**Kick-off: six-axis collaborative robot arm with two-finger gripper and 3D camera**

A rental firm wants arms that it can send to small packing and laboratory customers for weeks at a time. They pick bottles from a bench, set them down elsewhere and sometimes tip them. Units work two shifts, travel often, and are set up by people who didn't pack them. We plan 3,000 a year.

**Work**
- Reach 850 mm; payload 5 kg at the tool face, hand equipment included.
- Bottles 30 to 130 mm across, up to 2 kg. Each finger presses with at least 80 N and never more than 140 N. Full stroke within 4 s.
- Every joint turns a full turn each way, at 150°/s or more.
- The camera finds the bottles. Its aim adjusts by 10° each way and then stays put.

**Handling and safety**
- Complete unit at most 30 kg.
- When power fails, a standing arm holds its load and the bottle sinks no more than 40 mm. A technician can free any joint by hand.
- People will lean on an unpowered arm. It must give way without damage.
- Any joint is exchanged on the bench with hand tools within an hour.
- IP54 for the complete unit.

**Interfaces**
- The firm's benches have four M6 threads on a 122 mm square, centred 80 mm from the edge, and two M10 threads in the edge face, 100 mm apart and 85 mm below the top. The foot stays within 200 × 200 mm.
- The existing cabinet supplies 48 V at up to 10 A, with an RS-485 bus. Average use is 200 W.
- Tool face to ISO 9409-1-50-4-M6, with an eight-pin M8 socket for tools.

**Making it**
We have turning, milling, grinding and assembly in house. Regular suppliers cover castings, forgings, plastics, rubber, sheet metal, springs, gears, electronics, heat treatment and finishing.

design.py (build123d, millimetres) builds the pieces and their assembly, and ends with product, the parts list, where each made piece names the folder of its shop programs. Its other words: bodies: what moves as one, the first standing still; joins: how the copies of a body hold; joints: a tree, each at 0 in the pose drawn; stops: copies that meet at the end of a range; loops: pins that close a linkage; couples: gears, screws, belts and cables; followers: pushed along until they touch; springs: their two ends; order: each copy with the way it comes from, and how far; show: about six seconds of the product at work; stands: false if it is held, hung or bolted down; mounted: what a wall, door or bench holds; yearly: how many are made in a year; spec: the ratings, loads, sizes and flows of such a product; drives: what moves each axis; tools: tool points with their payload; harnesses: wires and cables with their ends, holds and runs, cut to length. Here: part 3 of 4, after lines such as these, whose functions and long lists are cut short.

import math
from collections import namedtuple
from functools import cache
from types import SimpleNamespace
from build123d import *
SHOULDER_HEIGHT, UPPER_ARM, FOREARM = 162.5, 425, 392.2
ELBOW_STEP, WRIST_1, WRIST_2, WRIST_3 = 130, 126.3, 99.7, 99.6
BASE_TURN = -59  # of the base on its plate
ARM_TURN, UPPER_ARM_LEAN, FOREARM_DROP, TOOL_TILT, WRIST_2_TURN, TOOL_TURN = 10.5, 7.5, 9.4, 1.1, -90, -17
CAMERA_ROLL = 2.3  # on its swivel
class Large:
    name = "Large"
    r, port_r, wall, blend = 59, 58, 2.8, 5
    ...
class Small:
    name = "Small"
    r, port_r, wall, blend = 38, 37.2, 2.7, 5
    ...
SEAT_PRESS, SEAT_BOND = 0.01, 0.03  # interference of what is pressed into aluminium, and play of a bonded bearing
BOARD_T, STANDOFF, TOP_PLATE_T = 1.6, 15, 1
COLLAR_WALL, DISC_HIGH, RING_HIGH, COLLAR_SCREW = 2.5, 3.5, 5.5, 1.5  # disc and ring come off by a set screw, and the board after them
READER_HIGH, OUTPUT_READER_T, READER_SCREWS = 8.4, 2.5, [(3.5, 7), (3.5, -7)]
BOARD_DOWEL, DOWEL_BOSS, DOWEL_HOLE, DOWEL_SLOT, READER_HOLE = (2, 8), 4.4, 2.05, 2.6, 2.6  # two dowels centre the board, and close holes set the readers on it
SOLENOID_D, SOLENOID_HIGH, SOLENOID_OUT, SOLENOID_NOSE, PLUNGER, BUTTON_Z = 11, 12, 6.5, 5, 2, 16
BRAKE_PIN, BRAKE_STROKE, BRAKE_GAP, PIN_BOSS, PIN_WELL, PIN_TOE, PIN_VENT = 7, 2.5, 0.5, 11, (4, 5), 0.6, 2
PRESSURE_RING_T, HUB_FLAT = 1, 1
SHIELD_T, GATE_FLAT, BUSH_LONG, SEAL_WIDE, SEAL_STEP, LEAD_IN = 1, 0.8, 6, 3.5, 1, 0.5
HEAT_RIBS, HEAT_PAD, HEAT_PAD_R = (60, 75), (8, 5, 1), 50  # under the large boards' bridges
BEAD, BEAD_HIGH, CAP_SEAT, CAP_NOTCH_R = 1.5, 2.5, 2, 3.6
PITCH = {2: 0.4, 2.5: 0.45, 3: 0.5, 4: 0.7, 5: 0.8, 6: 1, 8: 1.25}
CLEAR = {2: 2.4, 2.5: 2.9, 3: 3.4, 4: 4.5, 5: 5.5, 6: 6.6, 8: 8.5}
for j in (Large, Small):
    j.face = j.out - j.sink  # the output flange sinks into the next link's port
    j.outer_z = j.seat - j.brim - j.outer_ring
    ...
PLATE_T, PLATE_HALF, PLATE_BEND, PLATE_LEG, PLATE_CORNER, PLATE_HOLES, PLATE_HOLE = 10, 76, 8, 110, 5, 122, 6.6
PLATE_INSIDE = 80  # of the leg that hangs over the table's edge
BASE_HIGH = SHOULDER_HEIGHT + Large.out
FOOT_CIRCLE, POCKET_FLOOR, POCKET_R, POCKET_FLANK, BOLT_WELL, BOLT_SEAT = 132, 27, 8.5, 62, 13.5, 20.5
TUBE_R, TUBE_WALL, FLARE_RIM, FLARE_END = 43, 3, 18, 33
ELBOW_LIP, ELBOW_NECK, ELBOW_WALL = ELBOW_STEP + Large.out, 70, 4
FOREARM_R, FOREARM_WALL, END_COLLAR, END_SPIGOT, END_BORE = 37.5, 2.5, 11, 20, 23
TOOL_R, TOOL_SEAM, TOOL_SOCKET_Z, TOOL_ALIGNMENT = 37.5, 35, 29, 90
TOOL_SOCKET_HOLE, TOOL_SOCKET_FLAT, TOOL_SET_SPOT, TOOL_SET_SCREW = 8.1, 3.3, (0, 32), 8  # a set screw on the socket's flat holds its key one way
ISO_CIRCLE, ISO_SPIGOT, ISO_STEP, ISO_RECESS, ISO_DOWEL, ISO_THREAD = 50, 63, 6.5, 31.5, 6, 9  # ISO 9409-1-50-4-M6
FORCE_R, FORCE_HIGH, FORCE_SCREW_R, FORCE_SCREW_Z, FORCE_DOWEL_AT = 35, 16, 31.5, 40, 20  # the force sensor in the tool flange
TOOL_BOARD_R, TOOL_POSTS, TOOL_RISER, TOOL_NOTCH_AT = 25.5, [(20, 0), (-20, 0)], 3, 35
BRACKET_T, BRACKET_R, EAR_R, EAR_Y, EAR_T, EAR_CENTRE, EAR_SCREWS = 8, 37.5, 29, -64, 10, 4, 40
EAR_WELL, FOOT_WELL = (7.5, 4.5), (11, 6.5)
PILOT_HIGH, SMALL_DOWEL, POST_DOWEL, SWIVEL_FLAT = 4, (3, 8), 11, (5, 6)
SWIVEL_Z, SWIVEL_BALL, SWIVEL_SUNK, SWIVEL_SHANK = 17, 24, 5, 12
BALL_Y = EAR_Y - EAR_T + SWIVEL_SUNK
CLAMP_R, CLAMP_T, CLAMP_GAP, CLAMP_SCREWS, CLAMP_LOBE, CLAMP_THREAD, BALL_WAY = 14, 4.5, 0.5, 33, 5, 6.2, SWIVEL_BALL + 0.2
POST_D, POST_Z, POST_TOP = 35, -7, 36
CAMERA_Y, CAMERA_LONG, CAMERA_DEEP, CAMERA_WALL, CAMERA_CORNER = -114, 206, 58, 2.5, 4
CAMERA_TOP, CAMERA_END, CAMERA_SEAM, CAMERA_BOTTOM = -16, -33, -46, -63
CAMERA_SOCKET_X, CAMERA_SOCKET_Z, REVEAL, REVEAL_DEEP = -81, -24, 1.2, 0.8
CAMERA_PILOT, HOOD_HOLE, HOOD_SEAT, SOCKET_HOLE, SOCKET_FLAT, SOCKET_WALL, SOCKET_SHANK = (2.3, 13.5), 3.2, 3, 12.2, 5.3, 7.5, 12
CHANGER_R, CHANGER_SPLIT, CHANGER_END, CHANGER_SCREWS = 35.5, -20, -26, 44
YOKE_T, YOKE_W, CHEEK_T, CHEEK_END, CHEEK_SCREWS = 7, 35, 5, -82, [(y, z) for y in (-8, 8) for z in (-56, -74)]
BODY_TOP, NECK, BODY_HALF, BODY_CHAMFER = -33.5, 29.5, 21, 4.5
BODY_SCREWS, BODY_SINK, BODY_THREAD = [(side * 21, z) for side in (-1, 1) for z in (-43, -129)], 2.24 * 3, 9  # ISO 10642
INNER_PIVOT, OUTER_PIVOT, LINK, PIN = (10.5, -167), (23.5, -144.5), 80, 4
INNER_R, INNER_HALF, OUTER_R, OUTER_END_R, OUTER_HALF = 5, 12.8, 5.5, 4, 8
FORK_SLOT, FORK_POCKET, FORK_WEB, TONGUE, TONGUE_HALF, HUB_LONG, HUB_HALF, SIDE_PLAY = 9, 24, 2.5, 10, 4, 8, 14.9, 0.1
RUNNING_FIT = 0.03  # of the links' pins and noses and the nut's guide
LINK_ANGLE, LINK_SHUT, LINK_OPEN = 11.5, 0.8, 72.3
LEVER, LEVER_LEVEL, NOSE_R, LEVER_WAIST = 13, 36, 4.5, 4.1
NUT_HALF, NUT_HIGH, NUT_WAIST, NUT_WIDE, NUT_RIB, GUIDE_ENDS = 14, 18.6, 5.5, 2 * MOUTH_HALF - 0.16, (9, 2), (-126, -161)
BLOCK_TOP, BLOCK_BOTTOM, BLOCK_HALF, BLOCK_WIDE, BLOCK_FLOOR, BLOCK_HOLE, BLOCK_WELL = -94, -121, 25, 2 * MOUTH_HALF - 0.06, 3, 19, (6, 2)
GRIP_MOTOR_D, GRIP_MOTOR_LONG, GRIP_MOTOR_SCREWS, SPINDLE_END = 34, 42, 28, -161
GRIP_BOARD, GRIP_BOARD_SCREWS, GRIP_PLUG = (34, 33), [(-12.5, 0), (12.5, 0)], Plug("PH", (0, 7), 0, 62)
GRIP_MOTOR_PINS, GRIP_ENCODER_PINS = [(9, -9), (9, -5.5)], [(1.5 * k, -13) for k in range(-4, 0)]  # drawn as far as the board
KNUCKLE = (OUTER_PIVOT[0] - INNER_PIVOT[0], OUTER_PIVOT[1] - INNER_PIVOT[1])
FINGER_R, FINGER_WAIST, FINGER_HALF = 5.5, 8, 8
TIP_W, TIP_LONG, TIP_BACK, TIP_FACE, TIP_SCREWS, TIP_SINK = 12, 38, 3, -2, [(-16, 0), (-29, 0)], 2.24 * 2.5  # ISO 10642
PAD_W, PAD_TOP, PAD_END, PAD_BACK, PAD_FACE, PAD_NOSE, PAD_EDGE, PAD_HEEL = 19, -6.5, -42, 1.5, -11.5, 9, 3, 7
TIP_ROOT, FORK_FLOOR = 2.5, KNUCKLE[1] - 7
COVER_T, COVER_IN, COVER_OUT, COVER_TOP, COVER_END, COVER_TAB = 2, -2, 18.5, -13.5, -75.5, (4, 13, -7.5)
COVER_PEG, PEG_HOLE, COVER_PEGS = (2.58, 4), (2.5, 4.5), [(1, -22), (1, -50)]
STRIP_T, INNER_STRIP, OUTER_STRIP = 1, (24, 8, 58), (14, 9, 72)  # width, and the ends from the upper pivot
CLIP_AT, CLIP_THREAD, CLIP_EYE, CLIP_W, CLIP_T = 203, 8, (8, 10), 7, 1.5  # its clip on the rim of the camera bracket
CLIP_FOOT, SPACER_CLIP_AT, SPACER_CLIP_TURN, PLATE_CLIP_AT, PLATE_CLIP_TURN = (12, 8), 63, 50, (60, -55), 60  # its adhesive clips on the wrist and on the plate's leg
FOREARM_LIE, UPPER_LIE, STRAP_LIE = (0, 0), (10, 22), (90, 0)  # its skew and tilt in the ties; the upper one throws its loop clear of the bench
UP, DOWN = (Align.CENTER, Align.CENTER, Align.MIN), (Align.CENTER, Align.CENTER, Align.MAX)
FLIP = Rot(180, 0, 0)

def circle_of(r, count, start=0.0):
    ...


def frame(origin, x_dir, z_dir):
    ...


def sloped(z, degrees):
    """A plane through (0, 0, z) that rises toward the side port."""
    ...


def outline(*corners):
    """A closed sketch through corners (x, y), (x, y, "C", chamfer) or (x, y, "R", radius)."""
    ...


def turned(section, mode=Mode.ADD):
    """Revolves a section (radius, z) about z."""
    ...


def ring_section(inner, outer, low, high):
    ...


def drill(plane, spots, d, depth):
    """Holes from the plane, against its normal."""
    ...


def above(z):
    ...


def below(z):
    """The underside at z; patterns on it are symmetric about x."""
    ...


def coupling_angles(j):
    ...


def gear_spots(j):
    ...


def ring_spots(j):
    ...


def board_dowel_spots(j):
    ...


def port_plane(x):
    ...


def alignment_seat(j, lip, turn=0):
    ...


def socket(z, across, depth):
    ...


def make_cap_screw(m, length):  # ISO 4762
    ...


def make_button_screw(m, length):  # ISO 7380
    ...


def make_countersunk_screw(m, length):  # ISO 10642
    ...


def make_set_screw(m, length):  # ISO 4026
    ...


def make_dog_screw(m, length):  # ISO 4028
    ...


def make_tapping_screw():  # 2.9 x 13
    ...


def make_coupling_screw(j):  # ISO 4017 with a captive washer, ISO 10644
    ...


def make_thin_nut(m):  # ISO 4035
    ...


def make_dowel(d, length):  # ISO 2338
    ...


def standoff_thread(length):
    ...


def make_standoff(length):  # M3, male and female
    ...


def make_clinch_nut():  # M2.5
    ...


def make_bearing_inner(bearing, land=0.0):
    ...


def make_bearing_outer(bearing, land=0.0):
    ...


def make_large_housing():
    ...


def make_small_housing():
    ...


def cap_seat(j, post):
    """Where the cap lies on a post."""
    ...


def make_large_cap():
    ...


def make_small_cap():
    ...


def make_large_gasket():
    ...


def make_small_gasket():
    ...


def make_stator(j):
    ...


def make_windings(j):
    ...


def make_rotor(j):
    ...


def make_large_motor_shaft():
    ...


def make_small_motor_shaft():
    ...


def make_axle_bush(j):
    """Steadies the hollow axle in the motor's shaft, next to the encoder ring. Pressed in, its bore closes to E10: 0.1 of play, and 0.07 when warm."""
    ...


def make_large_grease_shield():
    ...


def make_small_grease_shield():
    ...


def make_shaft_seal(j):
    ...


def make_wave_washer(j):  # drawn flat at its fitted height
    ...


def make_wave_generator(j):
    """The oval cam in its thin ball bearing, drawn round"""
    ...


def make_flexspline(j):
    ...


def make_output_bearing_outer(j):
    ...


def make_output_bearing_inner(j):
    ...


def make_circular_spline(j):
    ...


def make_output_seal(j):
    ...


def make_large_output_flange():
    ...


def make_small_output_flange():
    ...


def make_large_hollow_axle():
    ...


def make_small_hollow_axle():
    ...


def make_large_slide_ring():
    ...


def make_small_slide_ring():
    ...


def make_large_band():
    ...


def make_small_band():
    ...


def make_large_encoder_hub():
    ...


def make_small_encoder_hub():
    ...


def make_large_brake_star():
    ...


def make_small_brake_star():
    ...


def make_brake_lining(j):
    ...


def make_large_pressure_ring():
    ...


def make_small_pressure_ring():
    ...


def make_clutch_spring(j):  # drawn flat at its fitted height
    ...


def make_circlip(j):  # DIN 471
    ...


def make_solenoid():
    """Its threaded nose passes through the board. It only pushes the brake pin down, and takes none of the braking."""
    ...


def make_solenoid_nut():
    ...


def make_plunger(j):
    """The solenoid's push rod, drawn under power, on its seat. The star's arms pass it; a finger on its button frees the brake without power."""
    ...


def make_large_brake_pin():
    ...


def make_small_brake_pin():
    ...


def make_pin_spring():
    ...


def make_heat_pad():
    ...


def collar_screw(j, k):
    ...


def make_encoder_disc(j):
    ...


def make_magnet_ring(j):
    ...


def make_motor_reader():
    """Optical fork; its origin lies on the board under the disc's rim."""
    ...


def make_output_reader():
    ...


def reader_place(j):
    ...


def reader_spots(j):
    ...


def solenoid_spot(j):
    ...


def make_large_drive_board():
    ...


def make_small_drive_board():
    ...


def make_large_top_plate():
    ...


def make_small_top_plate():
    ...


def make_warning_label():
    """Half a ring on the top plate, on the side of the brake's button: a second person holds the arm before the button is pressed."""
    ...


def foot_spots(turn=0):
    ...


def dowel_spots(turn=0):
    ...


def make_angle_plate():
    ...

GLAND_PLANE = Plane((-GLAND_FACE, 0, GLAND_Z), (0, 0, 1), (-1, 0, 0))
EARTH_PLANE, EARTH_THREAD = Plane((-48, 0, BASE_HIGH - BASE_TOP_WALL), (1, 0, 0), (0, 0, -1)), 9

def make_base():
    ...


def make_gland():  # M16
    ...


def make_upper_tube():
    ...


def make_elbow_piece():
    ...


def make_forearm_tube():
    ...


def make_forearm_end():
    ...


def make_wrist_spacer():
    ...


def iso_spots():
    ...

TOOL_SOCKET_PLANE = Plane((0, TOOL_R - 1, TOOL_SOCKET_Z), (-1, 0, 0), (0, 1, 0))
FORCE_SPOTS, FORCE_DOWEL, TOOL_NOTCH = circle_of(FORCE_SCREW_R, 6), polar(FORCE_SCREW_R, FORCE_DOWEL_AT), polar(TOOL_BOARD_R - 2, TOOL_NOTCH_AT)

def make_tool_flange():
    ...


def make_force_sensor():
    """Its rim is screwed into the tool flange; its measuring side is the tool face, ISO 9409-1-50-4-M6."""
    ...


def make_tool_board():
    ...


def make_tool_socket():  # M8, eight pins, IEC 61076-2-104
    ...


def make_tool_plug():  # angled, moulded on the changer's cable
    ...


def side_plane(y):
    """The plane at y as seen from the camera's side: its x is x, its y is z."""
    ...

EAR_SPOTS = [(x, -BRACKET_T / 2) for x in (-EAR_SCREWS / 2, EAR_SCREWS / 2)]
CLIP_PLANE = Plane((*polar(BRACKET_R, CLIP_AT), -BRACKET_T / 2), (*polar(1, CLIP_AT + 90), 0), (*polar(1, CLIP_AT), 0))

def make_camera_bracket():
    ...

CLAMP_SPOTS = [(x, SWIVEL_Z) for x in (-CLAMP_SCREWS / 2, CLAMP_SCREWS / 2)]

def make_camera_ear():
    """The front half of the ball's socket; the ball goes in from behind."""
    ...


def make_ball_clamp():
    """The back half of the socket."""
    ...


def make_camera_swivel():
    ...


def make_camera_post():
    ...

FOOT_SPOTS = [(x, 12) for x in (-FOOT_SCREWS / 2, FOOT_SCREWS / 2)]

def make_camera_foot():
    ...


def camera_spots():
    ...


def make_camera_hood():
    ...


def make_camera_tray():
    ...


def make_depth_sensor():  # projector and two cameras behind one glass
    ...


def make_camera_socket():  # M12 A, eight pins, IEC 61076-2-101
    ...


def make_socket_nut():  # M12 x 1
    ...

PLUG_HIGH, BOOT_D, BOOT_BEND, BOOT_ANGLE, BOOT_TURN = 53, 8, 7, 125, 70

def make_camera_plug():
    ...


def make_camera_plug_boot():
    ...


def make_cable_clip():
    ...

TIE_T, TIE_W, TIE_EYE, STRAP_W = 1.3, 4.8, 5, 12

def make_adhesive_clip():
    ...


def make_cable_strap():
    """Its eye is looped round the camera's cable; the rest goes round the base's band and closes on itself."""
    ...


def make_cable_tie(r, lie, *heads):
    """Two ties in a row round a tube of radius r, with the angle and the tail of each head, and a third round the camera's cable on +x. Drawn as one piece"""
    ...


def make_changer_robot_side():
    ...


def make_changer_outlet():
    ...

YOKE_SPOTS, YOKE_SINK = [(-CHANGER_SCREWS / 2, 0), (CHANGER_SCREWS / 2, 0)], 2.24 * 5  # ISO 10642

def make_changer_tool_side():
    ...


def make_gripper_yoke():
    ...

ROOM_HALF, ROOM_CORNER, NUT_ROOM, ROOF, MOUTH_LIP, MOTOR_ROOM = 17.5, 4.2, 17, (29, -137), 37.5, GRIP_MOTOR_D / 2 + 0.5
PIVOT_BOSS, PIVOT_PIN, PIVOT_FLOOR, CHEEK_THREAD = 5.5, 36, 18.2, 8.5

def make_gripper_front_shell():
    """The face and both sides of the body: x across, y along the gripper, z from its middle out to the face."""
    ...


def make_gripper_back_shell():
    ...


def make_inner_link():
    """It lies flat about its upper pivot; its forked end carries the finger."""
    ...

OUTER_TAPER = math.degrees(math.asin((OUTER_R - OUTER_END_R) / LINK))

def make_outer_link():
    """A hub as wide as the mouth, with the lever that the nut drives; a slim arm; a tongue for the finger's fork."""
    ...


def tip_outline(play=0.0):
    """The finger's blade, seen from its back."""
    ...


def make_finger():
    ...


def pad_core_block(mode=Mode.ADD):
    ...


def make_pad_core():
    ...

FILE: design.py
def make_finger_pad():
    """Rubber, vulcanised round its core; the finger's blade lies in its back."""
    half, over = PAD_W / 2, 1
    front = outline((PAD_TOP, -half, "R", PAD_EDGE + 1), (PAD_TOP, half, "R", PAD_EDGE + 1), (PAD_END, half, "R", PAD_NOSE), (PAD_END, -half, "R", PAD_NOSE))
    side = outline((PAD_FACE - over, PAD_TOP + over), (TIP_FACE - 3, PAD_TOP + over), (TIP_FACE + over, PAD_TOP - TIP_ROOT), (PAD_BACK, PAD_TOP - TIP_ROOT, "R", 1),
                   (PAD_BACK, PAD_END - 0.2, "R", PAD_HEEL), (PAD_FACE - over, PAD_END - 0.2))
    with BuildPart() as pad:
        extrude(Plane.YZ.offset(PAD_FACE) * front, PAD_BACK - PAD_FACE + over, dir=(1, 0, 0))
        fillet(pad.faces().sort_by(Axis.X)[0].edges(), PAD_EDGE)
        extrude(side, PAD_W, both=True, mode=Mode.INTERSECT)
        extrude(tip_outline(SIDE_PLAY), PAD_BACK - TIP_FACE, mode=Mode.SUBTRACT)
        pad_core_block(Mode.SUBTRACT)
    return pad.part


def cover_outline():
    """It shuts the gap between the two links; its tab reaches into the body's mouth."""
    tab_in, tab_out, tab_top = COVER_TAB
    return outline((COVER_IN, COVER_TOP, "R", 4), (COVER_IN, COVER_END + 2.5, "R", 2), (6, COVER_END, "R", 4), (14, COVER_END + 2.5, "R", 6), (COVER_OUT, COVER_END + 16, "R", 20),
                   (COVER_OUT, COVER_TOP - 2, "R", 2), (tab_out, COVER_TOP - 1, "R", 1), (tab_out, tab_top, "R", 1), (tab_in, tab_top, "R", 1), (tab_in, COVER_TOP, "R", 1))


def make_link_cover():
    d, length = COVER_PEG
    with BuildPart() as cover:
        extrude(cover_outline(), COVER_T, dir=(0, 0, 1))
        fillet(cover.faces().sort_by(Axis.Z)[-1].edges(), 0.8)
        with Locations(*COVER_PEGS):  # pressed into the inner link
            Cylinder(d / 2, length, align=DOWN)
        chamfer(cover.edges().group_by(Axis.Z)[0], 0.4)
    return cover.part


def make_mirrored_link_cover():
    with BuildPart() as cover:
        add(make_link_cover())
        mirror(about=Plane.XY, mode=Mode.REPLACE)
    return cover.part


def link_strip(width, start, end):
    with BuildPart() as strip:
        with BuildSketch():
            RectangleRounded(width, end - start, 2)
        extrude(amount=STRIP_T)
    return strip.part


def make_link_strip():
    return link_strip(*INNER_STRIP)


def make_outer_strip():
    return link_strip(*OUTER_STRIP)


def strip_places(links, r, strip, taper=0):
    return [place * Rot(0, 0, -taper) * frame((r, -sum(strip[1:]) / 2, 0), (0, 0, 1), (r, 0, 0)) for place in links]


def nut_outline():
    with BuildSketch(mode=Mode.PRIVATE) as sketch:
        RectangleRounded(2 * NUT_HALF, NUT_HIGH, 0.5)
        for side in (1, -1):
            SlotCenterPoint((side * NUT_HALF, 0), (side * (NUT_WAIST + NOSE_R), 0), 2 * NOSE_R + RUNNING_FIT, mode=Mode.SUBTRACT)
    return sketch.sketch


def make_lead_nut():  # slides between the shells, guided by its rib; the links' noses lie in its two slots
    with BuildPart() as nut:
        extrude(nut_outline(), NUT_WIDE / 2, both=True)
        with Locations(above(NUT_WIDE / 2)):
            Box(NUT_RIB[0], NUT_HIGH, NUT_RIB[1], align=UP)
        drill(Plane.XZ.offset(NUT_HIGH / 2), [(0, 0)], 8, NUT_HIGH)
    return nut.part


SPINDLE_BEARING, SPINDLE_LAND = ("30/8", 8, 22, 11), 0.4  # two rows in angular contact, for up to 1.9 kN either way
SPINDLE_HEAD, SPINDLE_SHOULDER, SPINDLE_SET_Z = 14, BLOCK_BOTTOM + BLOCK_FLOOR + SPINDLE_BEARING[3], BLOCK_TOP - 5
SPINDLE_SOCKET, SOCKET_DRILL, RELIEF_R, RELIEF = 8, (5.8, 9), 3.1, (BLOCK_BOTTOM + BLOCK_FLOOR - 0.2, BLOCK_BOTTOM + BLOCK_FLOOR + 2)
RELEASE_KEY, RELEASE_DEEP, RELEASE_DRILLED = 4, 4, 6  # a hexagon key in the tip, between the links, opens the fingers without power


def lead_screw_section():
    top = BLOCK_TOP - 1.5
    return outline((0, SPINDLE_END), (4, SPINDLE_END, "C", 0.9), (4, RELIEF[0]), (RELIEF_R, RELIEF[0]), (RELIEF_R, RELIEF[1]), (4.003, RELIEF[1]), (4.003, SPINDLE_SHOULDER), (6, SPINDLE_SHOULDER),
                   (SPINDLE_HEAD / 2, SPINDLE_SHOULDER + 1), (SPINDLE_HEAD / 2, top, "C", 0.5), (3, top, "C", 0.3), (3, top - SPINDLE_SOCKET),
                   (SOCKET_DRILL[0] / 2, top - SPINDLE_SOCKET), (SOCKET_DRILL[0] / 2, top - SOCKET_DRILL[1]), (0, top - SOCKET_DRILL[1]))


def make_lead_screw():  # M8, in MoS2 grease as are the nut's slots and the pins; it holds its load without power
    with BuildPart() as screw:
        turned(lead_screw_section())
        drill(Plane.YZ.offset(SPINDLE_HEAD / 2), [(0, SPINDLE_SET_Z)], 3, SPINDLE_HEAD / 2)
        drill(below(SPINDLE_END), [(0, 0)], RELEASE_KEY + 0.1, RELEASE_DRILLED)
        socket(SPINDLE_END + RELEASE_DEEP, RELEASE_KEY + 0.05, RELEASE_DEEP)
    return screw.part


def sleeve_section():
    return ring_section(BLOCK_HOLE / 2, SPINDLE_BEARING[2] / 2 - 0.05, SPINDLE_SHOULDER, BLOCK_TOP - 1.1)


def make_spindle_sleeve():  # leads the thrust of opening from the bearing to the motor's flange
    with BuildPart() as sleeve:
        turned(sleeve_section())
    return sleeve.part


def block_outline():
    return outline(*[(x, z, "R", ROOM_CORNER + 0.3) for x, z in ((BLOCK_HALF, BLOCK_TOP), (-BLOCK_HALF, BLOCK_TOP), (-BLOCK_HALF, BLOCK_BOTTOM), (BLOCK_HALF, BLOCK_BOTTOM))])


GRIP_MOTOR_SPOTS = circle_of(GRIP_MOTOR_SCREWS / 2, 2)


def make_spindle_block():
    with BuildPart() as block:
        extrude(block_outline(), BLOCK_WIDE / 2, both=True)
        drill(Plane.ZX.offset(BLOCK_TOP), [(0, 0)], SPINDLE_BEARING[2] - SEAT_PRESS, BLOCK_TOP - BLOCK_BOTTOM - BLOCK_FLOOR)
        chamfer(block.faces().sort_by(Axis.Y)[-1].inner_wires()[0].edges(), 0.3)
        drill(side_plane(BLOCK_BOTTOM), [(0, 0)], BLOCK_HOLE, BLOCK_TOP - BLOCK_BOTTOM)
        drill(side_plane(BLOCK_BOTTOM), GRIP_MOTOR_SPOTS, CLEAR[3], BLOCK_TOP - BLOCK_BOTTOM)
        drill(side_plane(BLOCK_BOTTOM), GRIP_MOTOR_SPOTS, *BLOCK_WELL)
    return block.part


def make_gripper_motor():
    r = GRIP_MOTOR_D / 2
    with BuildPart() as motor:
        turned(outline((3.1, -1), (10.97, -1), (10.97, 0), (r, 0, "C", 0.5), (r, 20), (r - 1, 20), (r - 1, GRIP_MOTOR_LONG - 3, "C", 0.5), (0, GRIP_MOTOR_LONG - 3), (0, 12), (3.1, 12)))
        with Locations(*[(x, y, GRIP_MOTOR_LONG) for x, y in GRIP_BOARD_SCREWS]):
            Cylinder(2.2, 3, align=DOWN)
        for spots, d in ((GRIP_MOTOR_PINS, 1), (GRIP_ENCODER_PINS, 0.5)):
            with Locations(*[(x, y, GRIP_MOTOR_LONG) for x, y in spots]):
                Cylinder(d / 2, 3, align=DOWN)
        drill(below(0), GRIP_MOTOR_SPOTS, 3, 8)
        drill(above(GRIP_MOTOR_LONG), GRIP_BOARD_SCREWS, 2, 5.5)
    return motor.part


def make_gripper_motor_shaft():
    with BuildPart() as shaft:
        turned(outline((0, -8.5), (2.99, -8.5, "C", 0.3), (2.99, 11.7), (0, 11.7)))
        with Locations((2.5, 0, -1.5)):
            Box(2, 6, 8, align=(Align.MIN, Align.CENTER, Align.MAX), mode=Mode.SUBTRACT)
    return shaft.part


def make_gripper_board():
    with BuildPart() as board:
        with BuildSketch():
            RectangleRounded(*GRIP_BOARD, 2)
        extrude(amount=BOARD_T)
        drill(above(BOARD_T), GRIP_BOARD_SCREWS, 2.2, BOARD_T)
    return board.part


# ---- The chain of frames. A joint's output frame has the joint's origin and the x of the link that is coupled to it.
def turn(degrees):
    return Rot(0, 0, degrees)


def point(place, *local):
    return [round(v, 3) for v in (place * Pos(*local)).position]


def way(place, *local):
    return [round(v, 6) for v in (place * Pos(*local)).position - place.position]


def lip_of(place, j):
    return place * port_plane(j.port).location


def wrist_on(out, distance):
    return out * frame((0, 0, -distance), (0, 0, 1), (1, 0, 0))


TABLE = Pos(0, 0, PLATE_LEG)  # the bench that the angle plate is bolted to
BASE = TABLE * Pos(0, 0, PLATE_T) * turn(BASE_TURN)
OUT_1 = BASE * Pos(0, 0, SHOULDER_HEIGHT)
JOINT_1 = OUT_1 * turn(ARM_TURN - 90 - BASE_TURN)
OUT_2 = lip_of(JOINT_1, Large) * Pos(0, 0, -Large.out)
JOINT_2 = OUT_2 * turn(UPPER_ARM_LEAN)
JOINT_3 = JOINT_2 * Pos(UPPER_ARM, 0, 0) * turn(180)
OUT_3 = JOINT_3 * turn(90 - UPPER_ARM_LEAN - FOREARM_DROP)
ELBOW = OUT_3 * Pos(0, 0, -ELBOW_STEP)
JOINT_4 = ELBOW * frame((FOREARM, 0, 0), (-1, 0, 0), (0, 0, -1))
OUT_4 = JOINT_4 * turn(-FOREARM_DROP - TOOL_TILT)
JOINT_5 = wrist_on(OUT_4, WRIST_1)
OUT_5 = JOINT_5 * turn(WRIST_2_TURN)
JOINT_6 = wrist_on(OUT_5, WRIST_2)
OUT_6 = JOINT_6 * turn(180 + TOOL_TURN)
TOOL = OUT_6 * Pos(0, 0, -WRIST_3)
CAMERA = TOOL * Pos(0, CAMERA_Y, SWIVEL_Z) * Rot(0, CAMERA_ROLL, 0) * Pos(0, 0, -SWIVEL_Z)

AXES = [SimpleNamespace(name=name, size=j, at=at, out=out, case=case, output=output, number=k % 3 + 1) for k, (name, j, at, out, case, output) in enumerate([
    ("base", Large, JOINT_1, OUT_1, "shoulder link", "foot"),
    ("shoulder", Large, JOINT_2, OUT_2, "upper arm", "shoulder link"),
    ("elbow", Large, JOINT_3, OUT_3, "upper arm", "forearm"),
    ("wrist 1", Small, JOINT_4, OUT_4, "forearm", "first wrist link"),
    ("wrist 2", Small, JOINT_5, OUT_5, "first wrist link", "second wrist link"),
    ("wrist 3", Small, JOINT_6, OUT_6, "second wrist link", "hand")])]

# The lips of the couplings, z toward the keyhole flange: three at the joints' outputs, then the two ends of a tube, and among the small ones the port of wrist 2.
LIPS = {Large: [a.out * Pos(0, 0, Large.out) for a in AXES[:3]] + [lip_of(JOINT_2, Large), lip_of(JOINT_3, Large)],
        Small: [a.out * Pos(0, 0, Small.out) for a in AXES[3:]] + [ELBOW * port_plane(ELBOW_NECK).location, lip_of(JOINT_4, Small), lip_of(JOINT_5, Small)]}

ALIGNMENT_SEATS = {j: [alignment_seat(j, Plane(lip), TOOL_ALIGNMENT * (lip is LIPS[Small][2])).location for lip in lips] for j, lips in LIPS.items()}
HAND = [TOOL * turn(a) * Plane.XZ.location for a in (0, 180)]  # the gripper's two sides
INNER_LINKS = [side * Pos(*INNER_PIVOT) * turn(LINK_ANGLE) for side in HAND]
OUTER_LINKS = [side * Pos(*OUTER_PIVOT) * turn(LINK_ANGLE) for side in HAND]
FINGERS = [place * Pos(0, -LINK) * turn(-LINK_ANGLE) for place in INNER_LINKS]
TOOL_SOCKET = TOOL * TOOL_SOCKET_PLANE.location
CAMERA_SOCKET = CAMERA * Pos(CAMERA_SOCKET_X, 0, CAMERA_SOCKET_Z)
BOOT = CAMERA_SOCKET * Pos(0, 0, PLUG_HIGH) * turn(BOOT_TURN)
TOOL_PLUG = TOOL_SOCKET * turn(-50)
GLAND, EARTH = BASE * GLAND_PLANE.location, BASE * EARTH_PLANE.location
SMALL_DOWELS = [TOOL * Pos(*FORCE_DOWEL, FORCE_HIGH), CAMERA * Pos(POST_DOWEL, 0, POST_Z)]
CLIP = TOOL * CLIP_PLANE.location
BASE_STRAP = TABLE * Pos(0, 0, PLATE_T + BASE_HIGH + STRAP_W / 2) * turn(180)
UPPER_TIE = JOINT_2 * port_plane(228).location * turn(-106)
FOREARM_TIES = [ELBOW * port_plane(x).location * turn(a) for x, a in ((88, 150), (324, -130))]
SPACER_CLIP = JOINT_5 * Pos(SPACER_CLIP_AT, 0, 0) * Rot(SPACER_CLIP_TURN, 0, 0) * frame((0, 0, Small.port_r), (0, 0, 1), (0, -1, 0))
PLATE_CLIP = TABLE * Pos(-PLATE_INSIDE - PLATE_T, *PLATE_CLIP_AT) * Rot(PLATE_CLIP_TURN, 0, 0) * turn(180)


def nut_z(link_angle):
    return OUTER_PIVOT[1] + LEVER * math.sin(math.radians(LEVER_LEVEL - link_angle))


def in_joints(j, part, *places):
    """Copies in the three joints of a size."""
    return [a.at * place * part for a in AXES if a.size is j for place in places or [Pos()]]


def on_outputs(j, part, *places):
    return [a.out * place * part for a in AXES if a.size is j for place in places or [Pos()]]


def in_all(part, places):
    """Copies in all six joints, at places(size)."""
    return [a.at * place * part for a in AXES for place in places(a.size)]


def each(part, places):
    return [place * part for place in places]


def shaft_bearings(j):
    return Pos(0, 0, j.bearing_z), Pos(0, 0, j.front_z)


def from_below(spots, z):
    return [Pos(*spot, z) * FLIP for spot in spots]


def coupling_screws(j):
    return [lip * turn(a) * Pos(j.coupling_r, 0, j.flange_t - j.sink) for lip in LIPS[j] for a in coupling_angles(j)]


def standoffs(j):
    """Length and place of a joint's standoffs: under the board, over it, and over the top plate."""
    return [[(length or last, Pos(x, y, z) * turn(math.degrees(math.atan2(y, x)))) for x, y, last in j.posts]
            for length, z in ((j.riser, j.post_z), (STANDOFF, j.board_top), (None, j.plate_top))]


STANDOFFS = sorted({long for j in (Large, Small) for tier in standoffs(j) for long, _ in tier})


def standoffs_of(length):
    return in_all(make_standoff(length), lambda j: [place for tier in standoffs(j) for long, place in tier if long == length])


if __name__ == "__main__":
    assembly = Compound(children=[
        TABLE * make_angle_plate(),  # Angle plate-1
        BASE * make_base(),  # Base-1
        *each(make_cap_screw(8, 30), [BASE * Pos(*spot, BOLT_SEAT) for spot in foot_spots()]),  # Base bolt
        *each(make_dowel(8, 16), [BASE * Pos(*spot, -9) for spot in dowel_spots()]),  # Base dowel
        GLAND * make_gland(),  # Cable gland-1
        EARTH * make_cap_screw(4, 8),  # Earth screw-1
        *in_joints(Large, make_large_housing()),  # Large housing
        *in_joints(Large, make_stator(Large)),  # Large motor stator
        *in_joints(Large, make_windings(Large)),  # Large motor windings
        *in_joints(Large, make_rotor(Large)),  # Large motor rotor
        *in_joints(Large, make_large_motor_shaft()),  # Large motor shaft
        *in_joints(Large, make_wave_washer(Large)),  # Large wave washer
        *in_joints(Large, make_bearing_inner(Large.bearing), *shaft_bearings(Large)),  # Large bearing inner ring
        *in_joints(Large, make_bearing_outer(Large.bearing), *shaft_bearings(Large)),  # Large bearing outer ring
        *in_joints(Large, make_wave_generator(Large)),  # Large wave generator
        *in_joints(Large, make_flexspline(Large)),  # Large flexspline
        *in_joints(Large, make_output_bearing_outer(Large)),  # Large crossed roller outer ring
        *on_outputs(Large, make_output_bearing_inner(Large)),  # Large crossed roller inner ring
        *on_outputs(Large, make_circular_spline(Large)),  # Large circular spline
        *in_joints(Large, make_cap_screw(Large.m, Large.gear_screw), *from_below(gear_spots(Large), Large.outer_z)),  # Large gear screw
        *in_joints(Large, make_output_seal(Large), Pos(0, 0, Large.end)),  # Large output seal
        *in_joints(Large, make_large_grease_shield()),  # Large grease shield
        *in_joints(Large, make_shaft_seal(Large), Pos(0, 0, Large.seal_z + Large.shaft_seal[1]) * FLIP),  # Large shaft seal
        *in_joints(Large, make_axle_bush(Large), Pos(0, 0, Large.disc_z + DISC_HIGH)),  # Large axle bush
        *on_outputs(Large, make_large_output_flange()),  # Large output flange
        *on_outputs(Large, make_large_hollow_axle()),  # Large hollow axle
        *on_outputs(Large, make_cap_screw(Large.m, Large.ring_screw), *from_below(ring_spots(Large), Large.face + Large.ring_screw_sink)),  # Large flange screw
        *in_joints(Large, make_large_encoder_hub()),  # Large encoder hub
        *in_joints(Large, make_brake_lining(Large), Pos(0, 0, Large.hub_face), Pos(0, 0, Large.star_z + Large.star_t)),  # Large brake lining
        *in_joints(Large, make_large_brake_star(), Pos(0, 0, Large.star_z)),  # Large brake star
        *in_joints(Large, make_large_pressure_ring(), Pos(0, 0, Large.pressure_z)),  # Large pressure ring
        *in_joints(Large, make_clutch_spring(Large), Pos(0, 0, Large.pressure_z + PRESSURE_RING_T)),  # Large clutch spring
        *in_joints(Large, make_large_brake_pin(), Pos(*solenoid_spot(Large), Large.pin_z)),  # Large brake pin
        *in_joints(Large, make_plunger(Large), Pos(*solenoid_spot(Large), Large.board_top)),  # Large solenoid plunger
        *in_joints(Large, make_circlip(Large), Pos(0, 0, Large.clip_z)),  # Large circlip
        *in_joints(Large, make_large_drive_board(), Pos(0, 0, Large.board_z)),  # Large drive board
        *in_joints(Large, make_encoder_disc(Large)),  # Large encoder disc
        *in_joints(Large, make_magnet_ring(Large)),  # Large encoder ring
        *in_joints(Large, make_large_top_plate(), Pos(0, 0, Large.plate_z)),  # Large top plate
        *in_joints(Large, make_large_gasket(), sloped(Large.rim, Large.rim_slope).location),  # Large gasket
        *in_joints(Large, make_large_cap()),  # Large cap
        *each(make_coupling_screw(Large), coupling_screws(Large)),  # Large coupling screw
        *each(make_cap_screw(3, Large.alignment_screw), ALIGNMENT_SEATS[Large]),  # Large alignment screw
        *each(make_large_slide_ring(), LIPS[Large][:3]),  # Large slide ring
        *each(make_large_band(), LIPS[Large]),  # Large band
        *in_joints(Small, make_small_housing()),  # Small housing
        *in_joints(Small, make_stator(Small)),  # Small motor stator
        *in_joints(Small, make_windings(Small)),  # Small motor windings
        *in_joints(Small, make_rotor(Small)),  # Small motor rotor
        *in_joints(Small, make_small_motor_shaft()),  # Small motor shaft
        *in_joints(Small, make_wave_washer(Small)),  # Small wave washer
        *in_joints(Small, make_bearing_inner(Small.bearing), *shaft_bearings(Small)),  # Small bearing inner ring
        *in_joints(Small, make_bearing_outer(Small.bearing), *shaft_bearings(Small)),  # Small bearing outer ring
        *in_joints(Small, make_wave_generator(Small)),  # Small wave generator
        *in_joints(Small, make_flexspline(Small)),  # Small flexspline
        *in_joints(Small, make_output_bearing_outer(Small)),  # Small crossed roller outer ring
        *on_outputs(Small, make_output_bearing_inner(Small)),  # Small crossed roller inner ring
        *on_outputs(Small, make_circular_spline(Small)),  # Small circular spline
        *in_joints(Small, make_cap_screw(Small.m, Small.gear_screw), *from_below(gear_spots(Small), Small.outer_z)),  # Small gear screw
        *in_joints(Small, make_output_seal(Small), Pos(0, 0, Small.end)),  # Small output seal
        *in_joints(Small, make_small_grease_shield()),  # Small grease shield
        *in_joints(Small, make_shaft_seal(Small), Pos(0, 0, Small.seal_z + Small.shaft_seal[1]) * FLIP),  # Small shaft seal
        *in_joints(Small, make_axle_bush(Small), Pos(0, 0, Small.disc_z + DISC_HIGH)),  # Small axle bush
        *on_outputs(Small, make_small_output_flange()),  # Small output flange
        *on_outputs(Small, make_small_hollow_axle()),  # Small hollow axle
        *on_outputs(Small, make_cap_screw(Small.m, Small.ring_screw), *from_below(ring_spots(Small), Small.face + Small.ring_screw_sink)),  # Small flange screw
        *in_joints(Small, make_small_encoder_hub()),  # Small encoder hub
        *in_joints(Small, make_brake_lining(Small), Pos(0, 0, Small.hub_face), Pos(0, 0, Small.star_z + Small.star_t)),  # Small brake lining
        *in_joints(Small, make_small_brake_star(), Pos(0, 0, Small.star_z)),  # Small brake star
        *in_joints(Small, make_small_pressure_ring(), Pos(0, 0, Small.pressure_z)),  # Small pressure ring
        *in_joints(Small, make_clutch_spring(Small), Pos(0, 0, Small.pressure_z + PRESSURE_RING_T)),  # Small clutch spring
        *in_joints(Small, make_small_brake_pin(), Pos(*solenoid_spot(Small), Small.pin_z)),  # Small brake pin
        *in_joints(Small, make_plunger(Small), Pos(*solenoid_spot(Small), Small.board_top)),  # Small solenoid plunger
        *in_joints(Small, make_circlip(Small), Pos(0, 0, Small.clip_z)),  # Small circlip
        *in_joints(Small, make_small_drive_board(), Pos(0, 0, Small.board_z)),  # Small drive board
        *in_joints(Small, make_encoder_disc(Small)),  # Small encoder disc
        *in_joints(Small, make_magnet_ring(Small)),  # Small encoder ring
        *in_joints(Small, make_small_top_plate(), Pos(0, 0, Small.plate_z)),  # Small top plate
        *in_joints(Small, make_small_gasket(), sloped(Small.rim, Small.rim_slope).location),  # Small gasket
        *in_joints(Small, make_small_cap()),  # Small cap
        *each(make_coupling_screw(Small), coupling_screws(Small)),  # Small coupling screw
        *each(make_small_slide_ring(), LIPS[Small][:3]),  # Small slide ring
        *each(make_small_band(), LIPS[Small]),  # Small band
        *standoffs_of(18),  # Standoff 18
        *standoffs_of(15),  # Standoff 15
        *standoffs_of(13),  # Standoff 13
        *standoffs_of(10),  # Standoff 10
        *standoffs_of(6),  # Standoff 6
        *in_all(make_solenoid(), lambda j: [Pos(*solenoid_spot(j), j.board_top)]),  # Brake solenoid
        *in_all(make_dowel(*BOARD_DOWEL), lambda j: [Pos(*spot, j.dowel_z - BOARD_DOWEL[1] / 2) for spot in board_dowel_spots(j)]),  # Board dowel
        *in_all(make_pin_spring(), lambda j: [Pos(*solenoid_spot(j), j.pin_floor)]),  # Pin spring
        *in_joints(Large, make_heat_pad(), *[turn(a) * Pos(HEAT_PAD_R, 0, Large.board_z) for a in HEAT_RIBS]),  # Thermal pad
        *in_all(make_solenoid_nut(), lambda j: [Pos(*solenoid_spot(j), j.board_z) * turn(j.solenoid_at)]),  # Solenoid nut
        *in_all(make_warning_label(), lambda j: [Pos(0, 0, j.plate_top) * turn(j.solenoid_at)]),  # Warning label
        *in_all(make_set_screw(2, COLLAR_WALL), lambda j: [collar_screw(j, k).location for k in (0, 1)]),  # Encoder set screw
        *in_all(make_clinch_nut(), lambda j: from_below(reader_spots(j), j.board_z)),  # Clinch nut
        *in_all(make_motor_reader(), lambda j: [reader_place(j)]),  # Motor encoder reader
        *in_all(make_output_reader(), lambda j: [reader_place(j) * Pos(0, 0, READER_HIGH)]),  # Output encoder reader
        *in_all(make_cap_screw(2.5, 14), lambda j: [Pos(*spot, j.magnet_z + OUTPUT_READER_T) for spot in reader_spots(j)]),  # Reader screw
        *in_all(make_button_screw(3, 6), lambda j: [Pos(*post[:2], cap_seat(j, post) + CAP_SEAT) for post in j.posts]),  # Cap screw
        *each(make_cap_screw(3, Small.alignment_screw), ALIGNMENT_SEATS[Small]),  # Alignment screw
        LIPS[Large][3] * make_upper_tube(),  # Upper tube-1
        ELBOW * make_elbow_piece(),  # Elbow piece-1
        *each(make_forearm_end(), LIPS[Small][3:5]),  # Forearm end
        LIPS[Small][3] * Pos(0, 0, END_COLLAR) * make_forearm_tube(),  # Forearm tube-1
        LIPS[Small][5] * make_wrist_spacer(),  # Wrist spacer-1
        TOOL * make_tool_flange(),  # Tool flange-1
        TOOL * make_force_sensor(),  # Force sensor-1
        *each(make_cap_screw(3, 30), [TOOL * Pos(*spot, FORCE_SCREW_Z) for spot in FORCE_SPOTS]),  # Force sensor screw
        *each(make_dowel(*SMALL_DOWEL), [place * Pos(0, 0, -SMALL_DOWEL[1] / 2) for place in SMALL_DOWELS]),  # Small dowel
        TOOL * Pos(0, 0, FORCE_HIGH + TOOL_RISER) * make_tool_board(),  # Tool board-1
        *each(make_cap_screw(3, 5), [TOOL * Pos(*spot, FORCE_HIGH + TOOL_RISER + BOARD_T) for spot in TOOL_POSTS]),  # Tool board screw
        TOOL_SOCKET * make_tool_socket(),  # Tool socket-1
        TOOL * Pos(*TOOL_SET_SPOT, TOOL_SOCKET_Z - TOOL_SOCKET_FLAT - TOOL_SET_SCREW) * FLIP * make_set_screw(3, TOOL_SET_SCREW),  # Socket set screw-1
        TOOL_PLUG * make_tool_plug(),  # Tool plug-1
        TOOL * Pos(0, ISO_CIRCLE / 2, -12) * make_dowel(ISO_DOWEL, 18),  # Tool dowel-1
        TOOL * make_camera_bracket(),  # Camera bracket-1
        TOOL * side_plane(EAR_Y).location * make_camera_ear(),  # Camera ear-1
        *each(make_cap_screw(4, 12), [TOOL * side_plane(EAR_Y - EAR_T + EAR_WELL[1]).location * Pos(*spot) for spot in EAR_SPOTS]),  # Ear screw
        CAMERA * side_plane(BALL_Y - CAMERA_Y).location * Pos(0, SWIVEL_Z) * make_camera_swivel(),  # Camera swivel-1
        TOOL * side_plane(EAR_Y).location * make_ball_clamp(),  # Ball clamp-1
        *each(make_cap_screw(4, 10), [TOOL * side_plane(EAR_Y).location * place for place in from_below(CLAMP_SPOTS, -CLAMP_GAP - CLAMP_T)]),  # Swivel screw
        CAMERA * make_camera_post(),  # Camera post-1
        CAMERA * Pos(0, 0, SWIVEL_Z + SWIVEL_FLAT[0] + 12) * make_dog_screw(8, 12),  # Swivel clamp screw-1
        CAMERA * make_camera_foot(),  # Camera foot-1
        CAMERA * Pos(0, 0, CAMERA_TOP + FOOT_WELL[1]) * FLIP * make_cap_screw(6, 12),  # Post screw-1
        CAMERA * make_camera_hood(),  # Camera hood-1
        *each(make_cap_screw(4, 10), [CAMERA * place for place in from_below(FOOT_SPOTS, CAMERA_TOP - CAMERA_WALL)]),  # Hood screw
        CAMERA * make_camera_tray(),  # Camera tray-1
        CAMERA * make_depth_sensor(),  # Depth sensor-1
        *each(make_tapping_screw(), [CAMERA * Pos(*spot, CAMERA_SEAM + HOOD_SEAT) for spot in camera_spots()]),  # Camera screw
        CAMERA_SOCKET * make_camera_socket(),  # Camera socket-1
        CAMERA_SOCKET * Pos(0, 0, -SOCKET_WALL) * make_socket_nut(),  # Socket nut-1
        CAMERA_SOCKET * make_camera_plug(),  # Camera plug-1
        BOOT * make_camera_plug_boot(),  # Camera plug boot-1
        CLIP * make_cable_clip(),  # Cable clip-1
        CLIP * Pos(0, 0, CLIP_T) * make_cap_screw(3, 8),  # Clip screw-1
        *each(make_adhesive_clip(), (SPACER_CLIP, PLATE_CLIP)),  # Adhesive clip
        BASE_STRAP * make_cable_strap(),  # Cable strap-1
        UPPER_TIE * make_cable_tie(TUBE_R, UPPER_LIE, (178, 11), (35, 1)),  # Upper cable tie-1
        *each(make_cable_tie(FOREARM_R, FOREARM_LIE, (222, 16), (105, 1)), FOREARM_TIES),  # Forearm cable tie
        TOOL * make_changer_robot_side(),  # Changer robot side-1
        TOOL * make_changer_tool_side(),  # Changer tool side-1
        TOOL * make_changer_outlet(),  # Changer outlet-1
        *each(make_cap_screw(6, 20), [TOOL * place for place in from_below(iso_spots(), CHANGER_SPLIT + 7)]),  # Tool screw
        TOOL * make_gripper_yoke(),  # Gripper yoke-1
        *each(make_countersunk_screw(5, 12), [TOOL * place for place in from_below(YOKE_SPOTS, CHANGER_END - YOKE_T)]),  # Yoke screw
        *each(make_button_screw(4, 12), [TOOL * turn(a) * Plane.YZ.offset(NECK + CHEEK_T).location * Pos(*spot) for a in (0, 180) for spot in CHEEK_SCREWS]),  # Cheek screw
        HAND[0] * make_gripper_front_shell(),  # Gripper front shell-1
        HAND[1] * make_gripper_back_shell(),  # Gripper back shell-1
        *each(make_countersunk_screw(3, 12), [HAND[1] * Pos(*spot, BODY_HALF) for spot in BODY_SCREWS]),  # Shell screw
        HAND[0] * make_spindle_block(),  # Spindle block-1
        TOOL * Pos(0, 0, BLOCK_BOTTOM + BLOCK_FLOOR) * make_bearing_outer(SPINDLE_BEARING, SPINDLE_LAND),  # Spindle bearing outer ring-1
        TOOL * Pos(0, 0, BLOCK_BOTTOM + BLOCK_FLOOR) * make_bearing_inner(SPINDLE_BEARING, SPINDLE_LAND),  # Spindle bearing inner ring-1
        TOOL * make_spindle_sleeve(),  # Spindle sleeve-1
        TOOL * Pos(0, 0, BLOCK_BOTTOM + BLOCK_FLOOR) * FLIP * make_thin_nut(8),  # Spindle nut-1
        TOOL * Pos(0, 0, BLOCK_TOP) * make_gripper_motor(),  # Gripper motor-1
        TOOL * Pos(0, 0, BLOCK_TOP) * make_gripper_motor_shaft(),  # Gripper motor shaft-1
        *each(make_cap_screw(3, 30), [TOOL * place for place in from_below(GRIP_MOTOR_SPOTS, BLOCK_BOTTOM + BLOCK_WELL[1])]),  # Gripper motor screw
        TOOL * Pos(0, 0, BLOCK_TOP + GRIP_MOTOR_LONG) * make_gripper_board(),  # Gripper board-1
        *each(make_cap_screw(2, 6), [TOOL * Pos(*spot, BLOCK_TOP + GRIP_MOTOR_LONG + BOARD_T) for spot in GRIP_BOARD_SCREWS]),  # Gripper board screw
        TOOL * make_lead_screw(),  # Lead screw-1
        TOOL * Plane.YZ.offset(6.5).location * Pos(0, SPINDLE_SET_Z) * make_set_screw(3, 4),  # Spindle set screw-1
        HAND[0] * Pos(0, nut_z(LINK_ANGLE)) * make_lead_nut(),  # Lead nut-1
        *each(make_inner_link(), INNER_LINKS),  # Inner link
        *each(make_outer_link(), OUTER_LINKS),  # Outer link
        *each(make_dowel(PIN, PIVOT_PIN), [place * Pos(0, 0, -PIVOT_PIN / 2) for place in INNER_LINKS + OUTER_LINKS]),  # Pivot pin
        *each(make_finger(), FINGERS),  # Finger
        *each(make_finger_pad(), FINGERS),  # Finger pad
        *each(make_pad_core(), FINGERS),  # Pad core
        *each(make_countersunk_screw(2.5, 8), [place * Plane.YZ.offset(TIP_BACK).location * Pos(*spot) for place in FINGERS for spot in TIP_SCREWS]),  # Pad screw
        *each(make_dowel(PIN, 24), [place * Pos(0, 0, -12) for place in FINGERS]),  # Knuckle pin
        *each(make_dowel(PIN, 2 * FINGER_HALF), [place * Pos(*KNUCKLE, -FINGER_HALF) for place in FINGERS]),  # Upper knuckle pin
        *each(make_link_cover(), [place * Pos(0, 0, INNER_HALF) for place in INNER_LINKS]),  # Link cover
        *each(make_mirrored_link_cover(), [place * Pos(0, 0, -INNER_HALF) for place in INNER_LINKS]),  # Mirrored link cover
        *each(make_link_strip(), strip_places(INNER_LINKS, -INNER_R, INNER_STRIP)),  # Link strip
        *each(make_outer_strip(), strip_places(OUTER_LINKS, OUTER_R, OUTER_STRIP, OUTER_TAPER)),  # Outer strip
    ])


# ---- What the shop is told about the pieces
ALUMINIUM, BRIGHT, GREY, TEAL, GREEN = "aluminium 6061-T6", "aluminium", "#5c5e60 paint", "#2b8ba0 plastic", "#4a9f3c plastic"


def made(name, material, finish, **more):
    return {name: {"folder": name.lower().replace(" ", "_"), "material": material, "finish": finish, **more}}


def bought(name, what, material, finish, grams, **more):
    return {name: {"bought": what, "material": material, "finish": finish, "grams": grams, **more}}


def standard(name, what):
    return {name: {"bought": what}}


def threads(m, spots, start, end, male=False, pitch=None):
    return [{"male": male, "d": m, "pitch": pitch or PITCH[m], "from": [*spot, start], "to": [*spot, end]} for spot in spots]


def collar_thread(j, k):
    place = collar_screw(j, k).location
    return [{"male": False, "d": 2, "pitch": PITCH[2], "from": point(place, 0, 0, 0), "to": point(place, 0, 0, -COLLAR_WALL)}]


CENTRE = [(0, 0)]


def joint_pieces(j):
    n, k = j.name, 0 if j is Large else 1
    motor = f"frameless torque motor {2 * j.stator_r:g} x {j.stack}, bore {j.rotor_bore}, 48 V, {(1.6, 0.3)[k]} N m, 3100 rpm"
    gear = f"strain wave reducer, open unit {j.gear}, {2 * j.gear_r} across, 100 to 1, {(67, 10)[k]} N m, mean {j.rated} N m, hat type on a crossed roller bearing"
    washer = f"hexagon screw M{j.m}x{j.coupling_screw} A4-80 with captive washer"
    return {
        **made(f"{n} housing", "aluminium A380", GREY), **made(f"{n} motor shaft", "steel C45", "steel"),
        **made(f"{n} output flange", ALUMINIUM, BRIGHT), **made(f"{n} hollow axle", ALUMINIUM, BRIGHT), **made(f"{n} encoder hub", "free-cutting steel 11SMnPb30", "steel"),
        **made(f"{n} brake star", "steel C45", "blackened steel"), **made(f"{n} drive board", "FR4", "green"), **made(f"{n} top plate", "aluminium 5052-H32", BRIGHT),
        **made(f"{n} brake pin", "steel C45", "steel"), **made(f"{n} pressure ring", "steel C45", "blackened steel"), **made(f"{n} grease shield", "PBT-GF30", "black plastic"),
        **made(f"{n} gasket", "foam", "black rubber"), **made(f"{n} cap", "PC-ABS", TEAL),
        **made(f"{n} slide ring", "PTFE", "#9aa3ab plastic", flexible=True), **made(f"{n} band", "rubber NBR", "black rubber"),
        **bought(f"{n} motor stator", motor, "laminated silicon steel", "steel", (340, 68)[k]),
        **bought(f"{n} motor windings", motor, "copper, potted", "copper", (270, 55)[k]),
        **bought(f"{n} motor rotor", motor, "steel ring with neodymium magnets", "nickel", (215, 35)[k]),
        **bought(f"{n} wave generator", gear, "bearing steel", "bright steel", (170, 33)[k]),
        **bought(f"{n} flexspline", gear, "alloy steel", "grey steel", (115, 38)[k]),
        **bought(f"{n} crossed roller outer ring", gear, "bearing steel", "grey steel", (440, 145)[k]),
        **bought(f"{n} crossed roller inner ring", gear, "bearing steel", "bright steel", (410, 122)[k], threads=threads(j.m, ring_spots(j), j.outer_z, j.outer_z + j.tap)),
        **bought(f"{n} circular spline", gear, "ductile iron", "grey steel", (175, 45)[k]),
        **bought(f"{n} wave washer", f"wave spring washer for bearing {j.bearing[0]}, {(60, 30)[k]} N", "spring steel", "blackened steel", (1, 0.4)[k]),
        **bought(f"{n} output seal", f"slim shaft seal for strain wave gears {2 * j.neck_r:g} x {2 * (j.gear_r + SEAL_STEP)} x {SEAL_WIDE}, NBR", "rubber NBR", "black rubber", (12, 6)[k]),
        **bought(f"{n} shaft seal", f"shaft seal without spring G {j.rotor_bore} x {j.shaft_seal[0]} x {j.shaft_seal[1]}, NBR", "rubber NBR", "black rubber", (3, 1.8)[k]),
        **bought(f"{n} axle bush", f"plain bush {j.axle} x {j.bush} x {BUSH_LONG}, bore E10 once pressed in, dry-running polymer for 4 m/s", "PEEK with PTFE", "black plastic", (0.9, 0.3)[k]),
        **bought(f"{n} solenoid plunger", SOLENOID, "steel", "steel", 1.4),
        **bought(f"{n} brake lining", f"friction washer for slip clutches {j.hub} x {j.lining_d} x {j.lining_t}, friction 0.35", "resin-bonded aramid", "#6b5a3c plastic", (1, 0.3)[k]),
        **bought(f"{n} clutch spring", f"nested wave spring washer {j.hub + 0.4:g} x {j.spring_d}, free height {j.spring_free}, {j.spring_force} N at {j.spring_high}", "spring steel", "steel", (3, 0.6)[k]),
        **bought(f"{n} circlip", f"shaft circlip DIN 471 {j.hub} x {j.clip[1]}, groove {j.clip[0]} x {j.clip[1] + 0.1:g}", "spring steel", "blackened steel", (3.3, 1.3)[k], flexible=True),
        **bought(f"{n} encoder disc", f"optical encoder disc {2 * j.disc_r} mm, {(1000, 500)[k]} lines, on a hub", "stainless steel", "steel", (11, 5)[k], threads=collar_thread(j, 0)),
        **bought(f"{n} encoder ring", f"absolute magnetic encoder ring, on a hub, bore {j.axle}", "steel with ferrite rubber", "blackened steel", (18, 6)[k], threads=collar_thread(j, 1)),
        **bought(f"{n} coupling screw", washer, "stainless steel", "steel", (2.3, 1)[k], threads=threads(j.m, CENTRE, 0, 0.2 * j.m - j.coupling_screw, True)),
        **standard(f"{n} bearing inner ring", f"BEARING {j.bearing[0]}"), **standard(f"{n} bearing outer ring", f"BEARING {j.bearing[0]}"),
        **standard(f"{n} gear screw", f"ISO4762 M{j.m}x{j.gear_screw}"), **standard(f"{n} flange screw", f"ISO4762 M{j.m}x{j.ring_screw}")}


SOLENOID = f"push solenoid, tubular 11 x 12, nose M5 x 0.5, 96 ohms, 12 V 1.5 W without end, 48 V at 6% duty, captive plunger with button, stroke {BRAKE_STROKE}"
CHANGER = "quick changer 71 mm with contacts and tool cable, ISO 9409-1-50-4-M6"
CAMERA_PLUG = "circular cable plug M12 A, 8 pins, screened, with a bent boot"
THRUST_BEARING = "double-row angular contact ball bearing 30/8-2RS, 8 x 22 x 11"
GRIP_MOTOR = "planetary gear motor 34 mm, 24 V, 225 rpm, 0.8 N m, encoder"
PIECES = {
    **joint_pieces(Large), **joint_pieces(Small),
    **made("Angle plate", "mild steel S235", "#1c1c1e paint"), **made("Elbow piece", "aluminium A356", GREY), **made("Wrist spacer", ALUMINIUM, GREY),
    **{k: v for name in ("Base", "Upper tube", "Forearm end", "Forearm tube", "Tool flange", "Camera bracket", "Camera ear", "Ball clamp", "Camera post", "Camera foot", "Gripper yoke",
                         "Gripper front shell", "Gripper back shell", "Spindle block", "Spindle sleeve", "Inner link", "Outer link", "Finger") for k, v in made(name, ALUMINIUM, BRIGHT).items()},
    **made("Tool board", "FR4", "green"), **made("Gripper board", "FR4", "green"),

    **made("Camera swivel", "stainless steel 303", "steel"), **made("Camera hood", "ABS", GREEN), **made("Camera tray", "ABS", GREEN),
    **made("Lead screw", "stainless steel 303", "steel", threads=threads(8, CENTRE, RELIEF[0], SPINDLE_END, True)),
    **made("Lead nut", "brass C360", "brass", threads=[{"male": False, "d": 8, "pitch": PITCH[8], "from": [0, NUT_HIGH / 2, 0], "to": [0, -NUT_HIGH / 2, 0]}]),
    **made("Pad core", "steel C45", "blackened steel"), **made("Finger pad", "rubber EPDM", "black rubber"), **made("Link cover", "ABS", "black plastic"), **made("Link strip", "rubber EPDM", "black rubber"),
    **made("Outer strip", "rubber EPDM", "black rubber"), **made("Mirrored link cover", "ABS", "black plastic"),
    **{k: v for n in STANDOFFS for k, v in bought(f"Standoff {n}", f"male-female hexagon standoff M3 x {n} + 6, 5.5 across flats, brass", "brass", "nickel", round(0.22 * n, 1),
                                                       threads=threads(3, CENTRE, 0, -6, True) + threads(3, CENTRE, n, n - standoff_thread(n))).items()},
    **bought("Brake solenoid", SOLENOID, "steel and copper", "zinc steel", 7, threads=threads(SOLENOID_NOSE, CENTRE, 0, -BOARD_T - 2.2, True, 0.5)),
    **made("Pin spring", "spring steel", "steel"),
    **bought("Warning label", "self-adhesive polyester label, half ring 31 across, printed: second person holds the arm first", "plastic", "#e3b505 plastic", 0.1),
    **bought("Thermal pad", "thermal gap pad 8 x 5 x 1.5, 6 W/m K, self-adhesive, squeezed to 1", "silicone", "#8fa3b8 plastic", 0.3),
    **bought("Force sensor", "six-axis force and torque sensor 70 x 16 with tool flange ISO 9409-1-50-4-M6, 200 N, 30 N m, overload limit 100 N m, sealed, RS-485, 24 V 1 W, with leads", "aluminium", BRIGHT, 140,
             threads=threads(6, iso_spots(), 0, ISO_THREAD) + threads(3, FORCE_SPOTS, FORCE_HIGH, FORCE_HIGH - 7.5) + threads(3, TOOL_POSTS, FORCE_HIGH + TOOL_RISER, FORCE_HIGH + TOOL_RISER - 5)),
    **bought("Swivel clamp screw", "set screw with dog point ISO 4028 M8 x 12", "steel", "blackened steel", 3, threads=threads(8, CENTRE, 0, -10, True)),
    **bought("Solenoid nut", "panel nut M5 x 0.5, 7 across flats", "steel", "zinc steel", 0.4, threads=threads(SOLENOID_NOSE, CENTRE, 0, -2, pitch=0.5)),
    **bought("Motor encoder reader", "optical encoder reader, two channels and index, 3.3 V, spring contacts", "plastic", "#5b463c plastic", 3),
    **bought("Output encoder reader", "absolute magnetic encoder reader, 17 bit, SPI, 3.3 V, spring contacts", "glass-epoxy", "black plastic", 1.5),
    **bought("Tool socket", "circular connector M8 A, 8 pins, panel, shank with a flat, sealed collar, with leads, 30 V, 1.5 A", "brass", "nickel", 5, threads=threads(8, CENTRE, 2, 8, True, 1)),
    **bought("Tool plug", "circular cable plug M8 A, 8 pins, angled, moulded", "PUR", "black plastic", 6, threads=threads(8, CENTRE, 2.5, 8, pitch=1)),  # its coupling nut is drawn as one with it
    **bought("Camera socket", "circular connector M12 A, 8 pins, panel, with leads, 30 V, 2 A", "brass", "nickel", 16, threads=threads(12, CENTRE, 0, -SOCKET_SHANK, True, 1) + threads(12, CENTRE, 11, 3, pitch=1)),
    **bought("Socket nut", "panel nut M12 x 1, 15 across flats", "brass", "nickel", 2, threads=threads(12, CENTRE, 0, -3, pitch=1)),
    **bought("Camera plug", CAMERA_PLUG, "brass", "nickel", 45, threads=threads(12, CENTRE, 11, 3, True, 1)), **bought("Camera plug boot", CAMERA_PLUG, "PUR", "black plastic", 1),
    **bought("Depth sensor", "structured-light depth camera module, USB, 5 V 2.5 W", "aluminium and glass", "black plastic", 190),
    **bought("Changer robot side", CHANGER, "aluminium", BRIGHT, 130), **bought("Changer outlet", CHANGER, "PUR", "black plastic", 3),
    **bought("Changer tool side", CHANGER, "aluminium", "#2a6f94 paint", 60, threads=threads(5, YOKE_SPOTS, CHANGER_END, CHANGER_SPLIT)),
    **bought("Gripper motor", GRIP_MOTOR, "steel and copper", "zinc steel", 165,
             threads=threads(3, GRIP_MOTOR_SPOTS, 0, 8) + threads(2, GRIP_BOARD_SCREWS, GRIP_MOTOR_LONG, GRIP_MOTOR_LONG - 5.5)),
    **bought("Spindle bearing outer ring", THRUST_BEARING, "bearing steel", "bright steel", 14), **bought("Spindle bearing inner ring", THRUST_BEARING, "bearing steel", "bright steel", 6),
    **bought("Gripper motor shaft", GRIP_MOTOR, "steel", "steel", 5),
    **{name: {"bought": what, "finish": "bright steel"} for name, what in {
        "Base bolt": "ISO4762 M8x30", "Cap screw": "ISO7380 M3x6", "Ear screw": "ISO4762 M4x12", "Pad screw": "ISO10642 M2.5x8",
        "Alignment screw": f"ISO4762 M3x{Small.alignment_screw}", "Large alignment screw": f"ISO4762 M3x{Large.alignment_screw}"}.items()},
